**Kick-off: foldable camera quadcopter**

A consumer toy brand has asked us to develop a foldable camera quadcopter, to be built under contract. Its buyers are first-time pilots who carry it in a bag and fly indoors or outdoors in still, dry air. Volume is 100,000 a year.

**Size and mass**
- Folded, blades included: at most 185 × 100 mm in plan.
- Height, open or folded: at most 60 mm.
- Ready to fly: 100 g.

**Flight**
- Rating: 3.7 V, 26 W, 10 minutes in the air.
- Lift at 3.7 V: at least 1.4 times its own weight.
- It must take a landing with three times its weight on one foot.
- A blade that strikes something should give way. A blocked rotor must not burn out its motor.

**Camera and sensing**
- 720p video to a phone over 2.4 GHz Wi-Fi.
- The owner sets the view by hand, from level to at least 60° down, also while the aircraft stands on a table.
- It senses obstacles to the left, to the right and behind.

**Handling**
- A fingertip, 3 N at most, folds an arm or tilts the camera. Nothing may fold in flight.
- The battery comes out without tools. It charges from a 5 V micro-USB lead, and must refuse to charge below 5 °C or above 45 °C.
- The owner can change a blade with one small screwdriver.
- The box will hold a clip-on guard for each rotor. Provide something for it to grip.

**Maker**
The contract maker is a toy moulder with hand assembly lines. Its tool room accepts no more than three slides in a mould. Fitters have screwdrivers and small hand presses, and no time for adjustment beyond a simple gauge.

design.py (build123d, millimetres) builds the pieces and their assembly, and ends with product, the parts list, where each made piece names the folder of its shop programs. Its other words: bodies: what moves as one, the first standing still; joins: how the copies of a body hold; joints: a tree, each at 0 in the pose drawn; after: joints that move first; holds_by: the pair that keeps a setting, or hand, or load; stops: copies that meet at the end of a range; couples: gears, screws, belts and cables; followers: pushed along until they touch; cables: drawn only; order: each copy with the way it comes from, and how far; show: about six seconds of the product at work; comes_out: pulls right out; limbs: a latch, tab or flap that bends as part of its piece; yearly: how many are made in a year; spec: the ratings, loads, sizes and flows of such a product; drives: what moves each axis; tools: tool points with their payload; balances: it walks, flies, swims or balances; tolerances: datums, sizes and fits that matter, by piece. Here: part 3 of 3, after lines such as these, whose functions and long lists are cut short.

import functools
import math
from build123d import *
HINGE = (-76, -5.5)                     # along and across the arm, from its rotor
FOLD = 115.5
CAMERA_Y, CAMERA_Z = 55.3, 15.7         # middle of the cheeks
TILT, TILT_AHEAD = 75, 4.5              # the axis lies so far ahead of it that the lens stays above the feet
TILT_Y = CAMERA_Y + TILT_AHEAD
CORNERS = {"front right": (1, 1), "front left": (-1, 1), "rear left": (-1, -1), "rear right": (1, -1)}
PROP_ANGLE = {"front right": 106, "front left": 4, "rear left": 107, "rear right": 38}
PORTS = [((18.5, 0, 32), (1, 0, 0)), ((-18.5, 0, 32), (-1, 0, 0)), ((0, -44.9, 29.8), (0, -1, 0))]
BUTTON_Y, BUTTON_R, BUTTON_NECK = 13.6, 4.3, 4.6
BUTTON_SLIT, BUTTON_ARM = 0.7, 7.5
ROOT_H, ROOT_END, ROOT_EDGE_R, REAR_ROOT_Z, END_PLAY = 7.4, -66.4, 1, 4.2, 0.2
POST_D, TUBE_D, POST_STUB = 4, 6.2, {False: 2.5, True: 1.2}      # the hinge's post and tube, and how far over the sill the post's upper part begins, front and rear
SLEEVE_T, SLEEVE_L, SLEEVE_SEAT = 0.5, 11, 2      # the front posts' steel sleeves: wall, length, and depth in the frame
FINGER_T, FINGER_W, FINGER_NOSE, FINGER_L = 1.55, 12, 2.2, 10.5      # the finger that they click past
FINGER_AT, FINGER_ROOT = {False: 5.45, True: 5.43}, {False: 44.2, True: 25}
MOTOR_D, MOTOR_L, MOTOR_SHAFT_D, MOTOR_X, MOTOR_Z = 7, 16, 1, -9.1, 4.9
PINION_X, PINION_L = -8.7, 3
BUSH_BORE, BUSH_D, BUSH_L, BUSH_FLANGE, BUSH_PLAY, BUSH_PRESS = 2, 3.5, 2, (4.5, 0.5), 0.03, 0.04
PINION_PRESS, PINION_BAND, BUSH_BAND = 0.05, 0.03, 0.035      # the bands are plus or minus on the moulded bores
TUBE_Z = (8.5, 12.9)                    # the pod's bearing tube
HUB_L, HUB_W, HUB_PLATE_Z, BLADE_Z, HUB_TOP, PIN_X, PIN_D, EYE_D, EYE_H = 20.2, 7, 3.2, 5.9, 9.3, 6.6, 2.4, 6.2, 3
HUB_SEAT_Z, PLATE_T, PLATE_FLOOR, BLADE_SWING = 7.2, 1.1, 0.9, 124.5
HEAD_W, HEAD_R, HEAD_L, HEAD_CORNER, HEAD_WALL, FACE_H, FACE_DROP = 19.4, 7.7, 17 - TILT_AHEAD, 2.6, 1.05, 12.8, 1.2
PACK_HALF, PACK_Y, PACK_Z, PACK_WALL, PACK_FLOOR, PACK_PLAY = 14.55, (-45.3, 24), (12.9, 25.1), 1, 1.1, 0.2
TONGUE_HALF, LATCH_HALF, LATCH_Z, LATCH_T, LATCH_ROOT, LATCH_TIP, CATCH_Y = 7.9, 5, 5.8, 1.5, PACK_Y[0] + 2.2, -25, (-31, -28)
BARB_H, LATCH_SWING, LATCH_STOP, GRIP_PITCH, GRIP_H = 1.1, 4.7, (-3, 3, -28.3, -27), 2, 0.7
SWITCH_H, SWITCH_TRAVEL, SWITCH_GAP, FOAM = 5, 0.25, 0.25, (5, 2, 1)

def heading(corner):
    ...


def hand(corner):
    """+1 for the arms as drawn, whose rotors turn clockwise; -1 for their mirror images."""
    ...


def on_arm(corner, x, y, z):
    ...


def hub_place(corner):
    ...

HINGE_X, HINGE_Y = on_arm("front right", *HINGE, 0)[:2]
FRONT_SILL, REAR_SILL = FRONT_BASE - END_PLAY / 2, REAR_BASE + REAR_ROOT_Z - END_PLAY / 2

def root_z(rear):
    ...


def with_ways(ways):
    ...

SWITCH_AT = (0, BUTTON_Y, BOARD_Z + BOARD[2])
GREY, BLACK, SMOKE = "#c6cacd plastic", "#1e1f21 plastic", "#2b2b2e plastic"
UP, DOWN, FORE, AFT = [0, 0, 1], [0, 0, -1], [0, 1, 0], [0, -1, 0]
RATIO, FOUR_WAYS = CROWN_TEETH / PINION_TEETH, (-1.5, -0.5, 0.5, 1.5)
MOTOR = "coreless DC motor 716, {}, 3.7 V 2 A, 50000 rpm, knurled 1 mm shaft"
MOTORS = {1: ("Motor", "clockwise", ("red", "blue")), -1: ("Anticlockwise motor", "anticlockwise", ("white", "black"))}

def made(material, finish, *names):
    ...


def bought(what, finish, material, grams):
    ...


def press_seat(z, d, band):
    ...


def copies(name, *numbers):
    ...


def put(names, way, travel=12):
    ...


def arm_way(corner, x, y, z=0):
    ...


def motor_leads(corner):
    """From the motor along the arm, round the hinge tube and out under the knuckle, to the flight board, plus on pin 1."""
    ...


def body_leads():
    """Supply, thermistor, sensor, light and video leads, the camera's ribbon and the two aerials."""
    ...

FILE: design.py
def corner_parts(n, corner):
    """Bodies, joints, joins and steps of one arm with its drive and propeller."""
    rear, side, title = CORNERS[corner][1] < 0, hand(corner), corner.capitalize()
    arm, under, seat = f"{title} arm-1", f"{title} undercover-1", "Belly-1" if rear else "Frame-1"
    can, rotor = (f"{MOTORS[side][0]}{part}-{1 + rear}" for part in ("", " rotor"))
    ring, pinion, gear = (f"{name}-{n}" for name in ("Pod ring", "Pinion", "Crown gear"))
    shaft, hub, plate, screw = (f"{name}-{n}" for name in ("Rotor shaft", "Hub", "Hub plate", "Hub screw"))
    bushes, screws = copies("Bush", 2 * n - 1, 2 * n), copies("Arm screw", *range(4 * n - 3, 4 * n + 1))
    blades = copies("Clockwise blade" if side > 0 else "Anticlockwise blade", 1 + 2 * rear, 2 + 2 * rear)
    pivots = [list((hub_place(corner) * Pos(s * PIN_X, 0, BLADE_Z)).position) for s in (1, -1)]
    low, outward = root_z(rear), arm_way(corner, 1, 0)
    roof_piece, detent, (sx, sy) = "Frame-1" if rear else "Top cover-1", f"{corner} detent", CORNERS[corner]
    root, reach = Vector(sx * (HINGE_X - FINGER_AT[rear] - FINGER_T / 2), sy * HINGE_Y, FINGER_ROOT[rear]), Vector(FINGER_T / 2 + 0.02, FINGER_W / 2 + 0.02)
    return {
        "bodies": {f"{corner} arm": [arm, under, ring, can, *bushes, *screws], f"{corner} motor": [rotor, pinion],
                   f"{corner} rotor": [gear, shaft, hub, plate, screw], f"{corner} blade A": [blades[0]], f"{corner} blade B": [blades[1]]},
        "joins": [[ring, arm, "glue"], *([b, arm, "press"] for b in bushes), [pinion, rotor, "press"], [gear, shaft, "press"], [hub, shaft, "press"]],
        "joints": [{"name": f"{corner} fold", "type": "hinge", "on": "frame", "moves": f"{corner} arm", "at": list(on_arm(corner, *HINGE, low + ROOT_H / 2)),
                    "axis": [0, 0, -side], "range": [0, FOLD], "lifted": True, "holds_by": [detent, arm],
                    "after": stowed(corner) if rear else folded_first(corner)},
                   {"name": f"{corner} rotor", "type": "hinge", "on": f"{corner} arm", "moves": f"{corner} rotor",
                    "at": list(on_arm(corner, 0, 0, sum(TUBE_Z) / 2)), "axis": [0, 0, -side]},
                   {"name": f"{corner} motor", "type": "hinge", "on": f"{corner} arm", "moves": f"{corner} motor",
                    "at": list(on_arm(corner, MOTOR_X - MOTOR_L / 2, 0, MOTOR_Z)), "axis": [-side * v for v in outward]},
                   *({"name": f"{corner} blade {k}", "type": "hinge", "on": f"{corner} rotor", "moves": f"{corner} blade {k}", "at": at, "axis": [0, 0, side],
                      "range": [-BLADE_SWING, BLADE_SWING], "holds_by": "load"} for k, at in zip("AB", pivots))],
        "stops": [*({"joint": f"{corner} fold", "at": at, "between": [arm, seat]} for at in (0, FOLD)),
                  *({"joint": f"{corner} blade {k}", "at": s * BLADE_SWING, "between": [blade, hub]} for k, blade in zip("AB", blades) for s in (1, -1))],
        "couples": [{"follows": f"{corner} motor", "drive": f"{corner} rotor", "ratio": RATIO, "between": [pinion, gear]}],
        "limbs": [{"name": detent, "of": roof_piece, "box": [list(root - reach - (0, 0, FINGER_L + 0.1)), list(root + reach)], "at": list(root), "axis": [0, sx, 0],
                   "range": [0, 5.5]}],
        "followers": [{"joint": detent, "between": [detent, arm], "toward": -1}],
        # At 3.7 V the motor gives 0.9 mN m at 39,400 rpm on 1.4 A, and 1.35 mN m at 2 A. Through 48:10 at 88% the rotor runs at 8,200 rpm and lifts 0.45 N.
        "drives": [{"joint": f"{corner} rotor", "by": [can, rotor], "rated": 0.0038, "peak": 0.0057, "speed": 49000}],
        "cables": motor_leads(corner),
        "order": [{"group": f"{corner} motor", "steps": [{"put": [can, rotor]}, put(pinion, outward)]},
                  {"group": f"{corner} gear", "steps": [{"put": [shaft]}, put(gear, UP, 18)]},
                  # the hub is pressed on while the pod is open, with an anvil under the shaft's head,
                  # down onto a forked feeler that lies on the upper bush and sets the end play
                  {"group": f"{corner} arm", "steps": [{"put": [arm]}, put(bushes[0], DOWN), put(bushes[1], UP), put(ring, UP), put(f"@{corner} gear", DOWN, 20),
                                                       put(hub, UP), put(f"@{corner} motor", DOWN), put(under, DOWN), put(screws, DOWN)]}],
        "propeller": [put(blades, UP), put(plate, UP), put(screw, UP)]}


def stowed(corner):
    """Front blades fold back along their arm; rear ones swing clear of the body and the front leg."""
    hub, a, b = (90, 90, -90) if CORNERS[corner][1] > 0 else (-10, 95, 16)
    return {f"{corner} rotor": ((PROP_ANGLE[corner] - heading(corner)) * hand(corner) - hub) % 360, f"{corner} blade A": a, f"{corner} blade B": b}


def folded_first(corner):
    """A front leg passes where the open rear arm stands."""
    rear = corner.replace("front", "rear")
    return {**stowed(rear), f"{rear} fold": FOLD}


ARMS = [corner_parts(n, corner) for n, corner in enumerate(CORNERS, 1)]
of_arms = lambda key: [item for arm in ARMS for item in arm[key]]
SOCKET_NAMES = {2: "Two-way", 4: "Four-way"}
SOCKET_COPIES, PLUG_COPIES = ([f"{word} {part}-{k + 1}" for ways, word in SOCKET_NAMES.items() for k in range(len(with_ways(ways)))]
                              for part in ("socket", "plug"))
FRONT, REAR = list(CORNERS)[:2], list(CORNERS)[2:]
spun = lambda turns: {f"{c} rotor": 360 * turns for c in CORNERS}
folds = lambda corners, angle: {f"{c} fold": angle for c in corners}
TUCKED = {f"{c} blade A": 6 for c in REAR}      # beside the nose, once the rear arms are in
SWUNG_OUT = {f"{c} blade A": stowed(c)[f"{c} blade A"] for c in REAR}

product = {
    "name": "LS Drone folding camera quadcopter",
    "yearly": 100000,
    "balances": True,
    "pieces": {
        **made("ABS", GREY, "Frame", "Belly", "Top cover", "Pod ring", "Battery case", "Battery lid",
               *(f"{c.capitalize()} {part}" for part in ("arm", "undercover") for c in CORNERS)),
        **made("ABS", BLACK, "Sensor bezel", "Hub", "Hub plate"),
        **made("ABS", "#34363a plastic", "Camera bracket", "Cheek cap", "Camera front shell", "Camera back shell"),
        **made("PC", SMOKE, "Visor", "Flank strip"),
        **made("PC", "#77736f plastic", "Tail strip"),
        **made("PP", BLACK, "Clockwise blade", "Anticlockwise blade"),
        **made("acetal (POM)", "white plastic", "Crown gear"),
        **made("PA6", "white plastic", "Pinion"),
        **made("stainless steel 304", "stainless steel", "Rotor shaft", "Hinge sleeve"),
        **made("PET", "clear", "Face plate"),
        **made("foam", "black foam", "Barometer foam"),
        **made("FR4", "green", "Flight board", "Light board", "Protection board"),
        **{name: bought(MOTOR.format(sense), "nickel", "steel", 2.4) for name, sense, _ in MOTORS.values()},
        **{f"{name} rotor": bought(MOTOR.format(sense), "copper", "copper", 0.5) for name, sense, _ in MOTORS.values()},
        "Bush": bought("flanged plain bearing 2 x 3.5 x 2.5, oil-filled sintered bronze", "bronze", "sintered bronze", 0.13),
        "Cell": bought("lithium polymer pouch cell 902555, 3.7 V 1200 mAh 10C", "aluminium", "aluminium", 22),
        "Cell thermistor": bought("NTC film thermistor 10k, B 3435, with leads", "orange plastic", "plastic", 0.03),
        "Obstacle sensor": bought("infrared proximity sensor 3 mm, 940 nm emitter and 38 kHz receiver with logic output, 2.7 to 5.5 V",
                                  "black plastic", "epoxy", 0.1),
        "Camera module": bought("camera module 720p, 8 x 8 mm, with ribbon", "#16233f plastic", "plastic", 0.5),
        "Video module": bought("Wi-Fi video module 2.4 GHz, 3.7 V 0.3 A", "blue plastic", "FR4", 2.4),
        "Pack socket": bought("battery blade socket, 2 poles, 2.8 mm tabs at 2.5 mm pitch, 10 A", "black plastic", "PA6", 0.25),
        "Battery header": bought("battery blade header with screw ears, 2 poles, 2.8 mm tabs at 2.5 mm pitch, 10 A", "black plastic", "PA6", 0.4),
        "Supply header": bought("upright board header, 2 poles, 2.8 mm tabs at 2.5 mm pitch, 10 A", "black plastic", "PA6", 0.2),
        "Supply plug": bought("lead plug, 2 poles, for 2.8 mm tabs at 2.5 mm pitch, 10 A", "black plastic", "PA6", 0.25),
        "Power switch": bought("tactile switch 4.5 x 4.5 x 5, 12 V 50 mA", "steel", "PA6", 0.1),
        "Switch plunger": bought("tactile switch 4.5 x 4.5 x 5, 12 V 50 mA", "black plastic", "PA6", 0.02),
        **{f"{word} socket": bought(f"Hirose DF13-{ways}P-1.25DSA header, 2.5 A", "beige plastic", "PA6", 0.03 * ways) for ways, word in SOCKET_NAMES.items()},
        **{f"{word} plug": bought(f"Hirose DF13-{ways}S-1.25C plug, 2.5 A", "white plastic", "PA6", 0.02 * ways) for ways, word in SOCKET_NAMES.items()},
        "Friction ring": {"bought": "ORING 3x1"},
        "Hinge screw": {"bought": "TAPPING 1.4x10"},
        **{f"{name} screw": {"bought": "TAPPING 1.4x6"} for name in ("Cover", "Belly", "Bracket")},
        **{f"{name} screw": {"bought": "TAPPING 1.4x4"} for name in ("Board", "Module", "Header")},
        "Hub screw": {"bought": "TAPPING 1.4x4", "finish": "blackened steel"},
        **{f"{name} screw": {"bought": "TAPPING 1.2x6"} for name in ("Arm", "Camera")}},
    "tolerances": {"Pinion": press_seat(PINION_L / 2, MOTOR_SHAFT_D - PINION_PRESS, PINION_BAND),
                   **{f"{c.capitalize()} arm": press_seat(sum(TUBE_Z) / 2, BUSH_D - BUSH_PRESS, BUSH_BAND) for c in CORNERS},
                   "Frame": {"features": [{"at": [s * HINGE_X, HINGE_Y, FRONT_SILL - SLEEVE_SEAT / 2], "d": POST_D - BUSH_PRESS,
                                           "size": [-BUSH_BAND, BUSH_BAND]} for s in (1, -1)]}},
    "bodies": {"frame": ["Frame-1"], **{name: parts for arm in ARMS for name, parts in arm["bodies"].items()},
               "camera": ["Camera front shell-1", "Camera back shell-1", "Face plate-1", "Camera module-1", *copies("Camera screw", 1, 2),
                          *copies("Friction ring", 1, 2)],
               "battery": ["Battery case-1", "Battery lid-1", "Cell-1", "Cell thermistor-1", "Protection board-1", "Pack socket-1"],
               "plunger": ["Switch plunger-1"]},

    "joins": [*of_arms("joins"), *([sleeve, "Frame-1", "press"] for sleeve in copies("Hinge sleeve", 1, 2)),
              *([f"Sensor bezel-{n}", "Frame-1", "glue"] for n in (1, 2, 3)), *([f"Obstacle sensor-{n}", f"Sensor bezel-{n}", "glue"] for n in (1, 2, 3)),
              *([cap, "Camera bracket-1", "glue"] for cap in copies("Cheek cap", 1, 2)), ["Visor-1", "Frame-1", "glue"],
              *([board, "Frame-1", "glue"] for board in copies("Light board", 1, 2)),
              ["Face plate-1", "Camera front shell-1", "glue"], ["Camera module-1", "Camera front shell-1", "glue"],
              ["Battery lid-1", "Battery case-1", "weld"],      # ultrasonic, drawn with its energy director melted down
              ["Cell-1", "Battery case-1", "glue"],             # double-sided tape
              ["Cell thermistor-1", "Cell-1", "glue"], ["Protection board-1", "Battery case-1", "glue"],
              ["Pack socket-1", "Protection board-1", "solder"],
              ["Barometer foam-1", "Frame-1", "glue"], *([part, "Flight board-1", "solder"] for part in ("Power switch-1", "Supply header-1", *SOCKET_COPIES)),
              # the plugs hold by their sprung contacts and friction lock, and pull out by hand
              ["Supply plug-1", "Supply header-1", "press"], *([plug, socket, "press"] for plug, socket in zip(PLUG_COPIES, SOCKET_COPIES))],
    "joints": [*of_arms("joints"),
               {"name": "camera tilt", "type": "hinge", "on": "frame", "moves": "camera", "at": [0, TILT_Y, CAMERA_Z], "axis": [-1, 0, 0], "range": [0, TILT],
                "holds_by": ["Friction ring-1", "Cheek cap-1"]},
               {"name": "battery", "type": "slide", "on": "frame", "moves": "battery", "at": [0, 0, sum(PACK_Z) / 2], "axis": AFT, "range": [0, 72],
                "comes_out": True, "after": {"battery latch": LATCH_SWING}, "holds_by": ["battery latch", "Belly-1"]},
               {"name": "switch", "type": "slide", "on": "frame", "moves": "plunger", "at": list(SWITCH_AT), "axis": DOWN, "range": [0, SWITCH_TRAVEL]}],
    # The pack floats 0.4 between the header and the latch's barb
    "stops": [*of_arms("stops"), *({"joint": "camera tilt", "at": at, "between": ["Camera back shell-1", "Camera bracket-1"]} for at in (0, TILT)),
              {"joint": "battery", "at": 0, "between": ["Battery case-1", "Battery header-1"]},
              {"joint": "battery latch", "at": LATCH_SWING, "between": ["battery latch", "Battery case-1"]}],
    "couples": of_arms("couples"),
    "limbs": [*of_arms("limbs"),
              {"name": "battery latch", "of": "Battery case-1", "box": [[-LATCH_HALF - 0.1, LATCH_ROOT, 4], [LATCH_HALF + 0.1, LATCH_TIP + 0.1, 8]],
               "at": [0, LATCH_ROOT, LATCH_Z + LATCH_T / 2], "axis": [1, 0, 0], "range": [0, LATCH_SWING]},
              {"name": "power button", "of": "Top cover-1",
               "box": [[-BUTTON_R - 0.05, BUTTON_Y - BUTTON_ARM, 34], [BUTTON_R + 0.05, BUTTON_Y + BUTTON_R + 0.05, 49]],
               "at": [0, BUTTON_Y - BUTTON_ARM, 46.8], "axis": [-1, 0, 0], "range": [0, 3.45]}],
    "followers": [*of_arms("followers"), {"joint": "switch", "between": ["Switch plunger-1", "power button"], "toward": -1}],
    "drives": of_arms("drives"),
    "tools": [{"on": "Camera module-1", "at": [0, TILT_Y + HEAD_L, CAMERA_Z], "payload_kg": 0}],
    # VBAT, 3.7 V, 3 A in hover, 6.6 A at full throttle and 8.5 A at the motors' peak: cell, tabs, protection board, blade contacts, 22 AWG leads, 10 A plug, flight board.
    # VBUS, 5 V, 0.45 A: the pack's USB socket and its charger chip, which reads the thermistor on the cell and charges only from 5 to 45 C.
    # +3V0, 3 V, 30 mA: the flight board's regulator, for processor, inertial sensor, barometer and radio.
    # AUX, VBAT through the high-side switch Q6, 0.4 A: video module, obstacle sensors and current amplifier.
    # Motors, 0.9 A each in hover and 2 A at most: MOSFETs Q1 to Q4 with flyback diodes, two-way plugs, leads through the arms' hinges.
    # A blocked rotor shows as 4 A too much in the shunt, and the processor opens Q1 to Q4 within 0.1 s.
    # Each of Q1 to Q4 also has its own shunt, comparator and latch, which open it after 0.2 s above 2.5 A, without the processor.
    # Obstacle sensors: Q7 pulses their emitters at 38 kHz, 25 mA each; logic inputs IR1 to IR3; four-way plugs. Light boards, 25 mA each: Q5, two-way plugs.
    # Video module, 0.3 A: AUX and the serial port, four-way plug; it feeds the camera through the ribbon.
    # The power button puts the processor to sleep, which opens Q1 to Q7. The last two cables are aerials, and end free.
    "cables": [*of_arms("cables"), *body_leads()],
    "order": [
        *of_arms("order"),
        {"group": "camera head", "steps": [{"put": ["Camera front shell-1"]}, put("Camera module-1", AFT, 20), put("Camera back shell-1", AFT),
                                           put(copies("Camera screw", 1, 2), AFT, 15), put("Face plate-1", FORE),
                                           put("Friction ring-1", (1, 0, 0)), put("Friction ring-2", (-1, 0, 0))]},
        {"group": "camera", "steps": [{"put": ["Camera bracket-1"]}, put("@camera head", UP, 20), put("Cheek cap-1", (1, 0, 0)), put("Cheek cap-2", (-1, 0, 0))]},
        {"group": "flight board", "steps": [{"put": ["Flight board-1"]}, put(["Supply header-1", *SOCKET_COPIES], UP), put(["Power switch-1", "Switch plunger-1"], UP)]},
        {"group": "pack board", "steps": [{"put": ["Protection board-1"]}, put("Pack socket-1", UP)]},
        {"group": "cell", "steps": [{"put": ["Cell-1"]}, put("Cell thermistor-1", (1, 0, 0))]},
        {"group": "battery", "steps": [{"put": ["Battery case-1"]}, put("@cell", UP, 15), put("@pack board", UP), put("Battery lid-1", UP)]},
        {"put": ["Frame-1"]}, put(copies("Hinge sleeve", 1, 2), UP),
        *(put(f"Sensor bezel-{n}", way) for n, (_, way) in enumerate(PORTS, 1)),
        *(put(f"Obstacle sensor-{n}", [-v for v in way], 5) for n, (_, way) in enumerate(PORTS, 1)),
        put("@camera", DOWN, 25), put(copies("Bracket screw", 1, 2), UP, 20),
        # the frame lies on its back: the rear arms sit on its posts, their plugs through the deck, until the belly is screwed on
        put("Battery header-1", DOWN, 25), put(copies("Header screw", 1, 2), DOWN, 25), *(put(f"@{c} arm", DOWN) for c in REAR),
        put("Belly-1", DOWN, 20), put(copies("Belly screw", 1, 2, 3, 4), DOWN, 15),
        # upright: the front arms sit on its sleeves, and every socket lies open until the cover goes on
        put("Barometer foam-1", UP, 20), put("@flight board", UP, 20), put(copies("Board screw", 1, 2, 3, 4), UP, 20),
        put("Video module-1", UP, 15), put(copies("Module screw", 1, 2), UP, 15), put(copies("Light board", 1, 2), UP),
        *(put(f"@{c} arm", UP) for c in FRONT), put(["Supply plug-1", *PLUG_COPIES], UP), put(["Visor-1", "Flank strip-1", "Flank strip-2", "Tail strip-1"], UP),
        put("Top cover-1", UP, 20), put([*copies("Hinge screw", 1, 2), *copies("Cover screw", 1, 2, 3, 4)], DOWN, 30),
        *of_arms("propeller"), put("@battery", AFT, 72)],
    "show": [{"light": True, "move": {**spun(3), "camera tilt": 60}, "seconds": 2, "steady": True},
             {"move": {**{joint: value + spun(3).get(joint, 0) for c in CORNERS for joint, value in stowed(c).items()}, "camera tilt": 0}, "seconds": 0.6},
             *({"move": move, "seconds": 0.6} for move in (folds(REAR, FOLD), {**folds(FRONT, FOLD), **TUCKED},
                                                           {**folds(FRONT, 0), **SWUNG_OUT}, folds(REAR, 0))),
             {"move": {**spun(5), **{f"{c} blade {k}": 0 for c in CORNERS for k in "AB"}}, "seconds": 1}],
    "spec": {"grams": 100, "size": [None, None, 60], "volts": 3.7, "watts": 26, "run_hours": 0.17,
             "loads": [*({"on": f"Hub-{n}", "newtons": 0.55, "way": UP} for n in (1, 2, 3, 4)), *({"joint": f"{c} fold", "newtons": 3} for c in CORNERS)]},
}
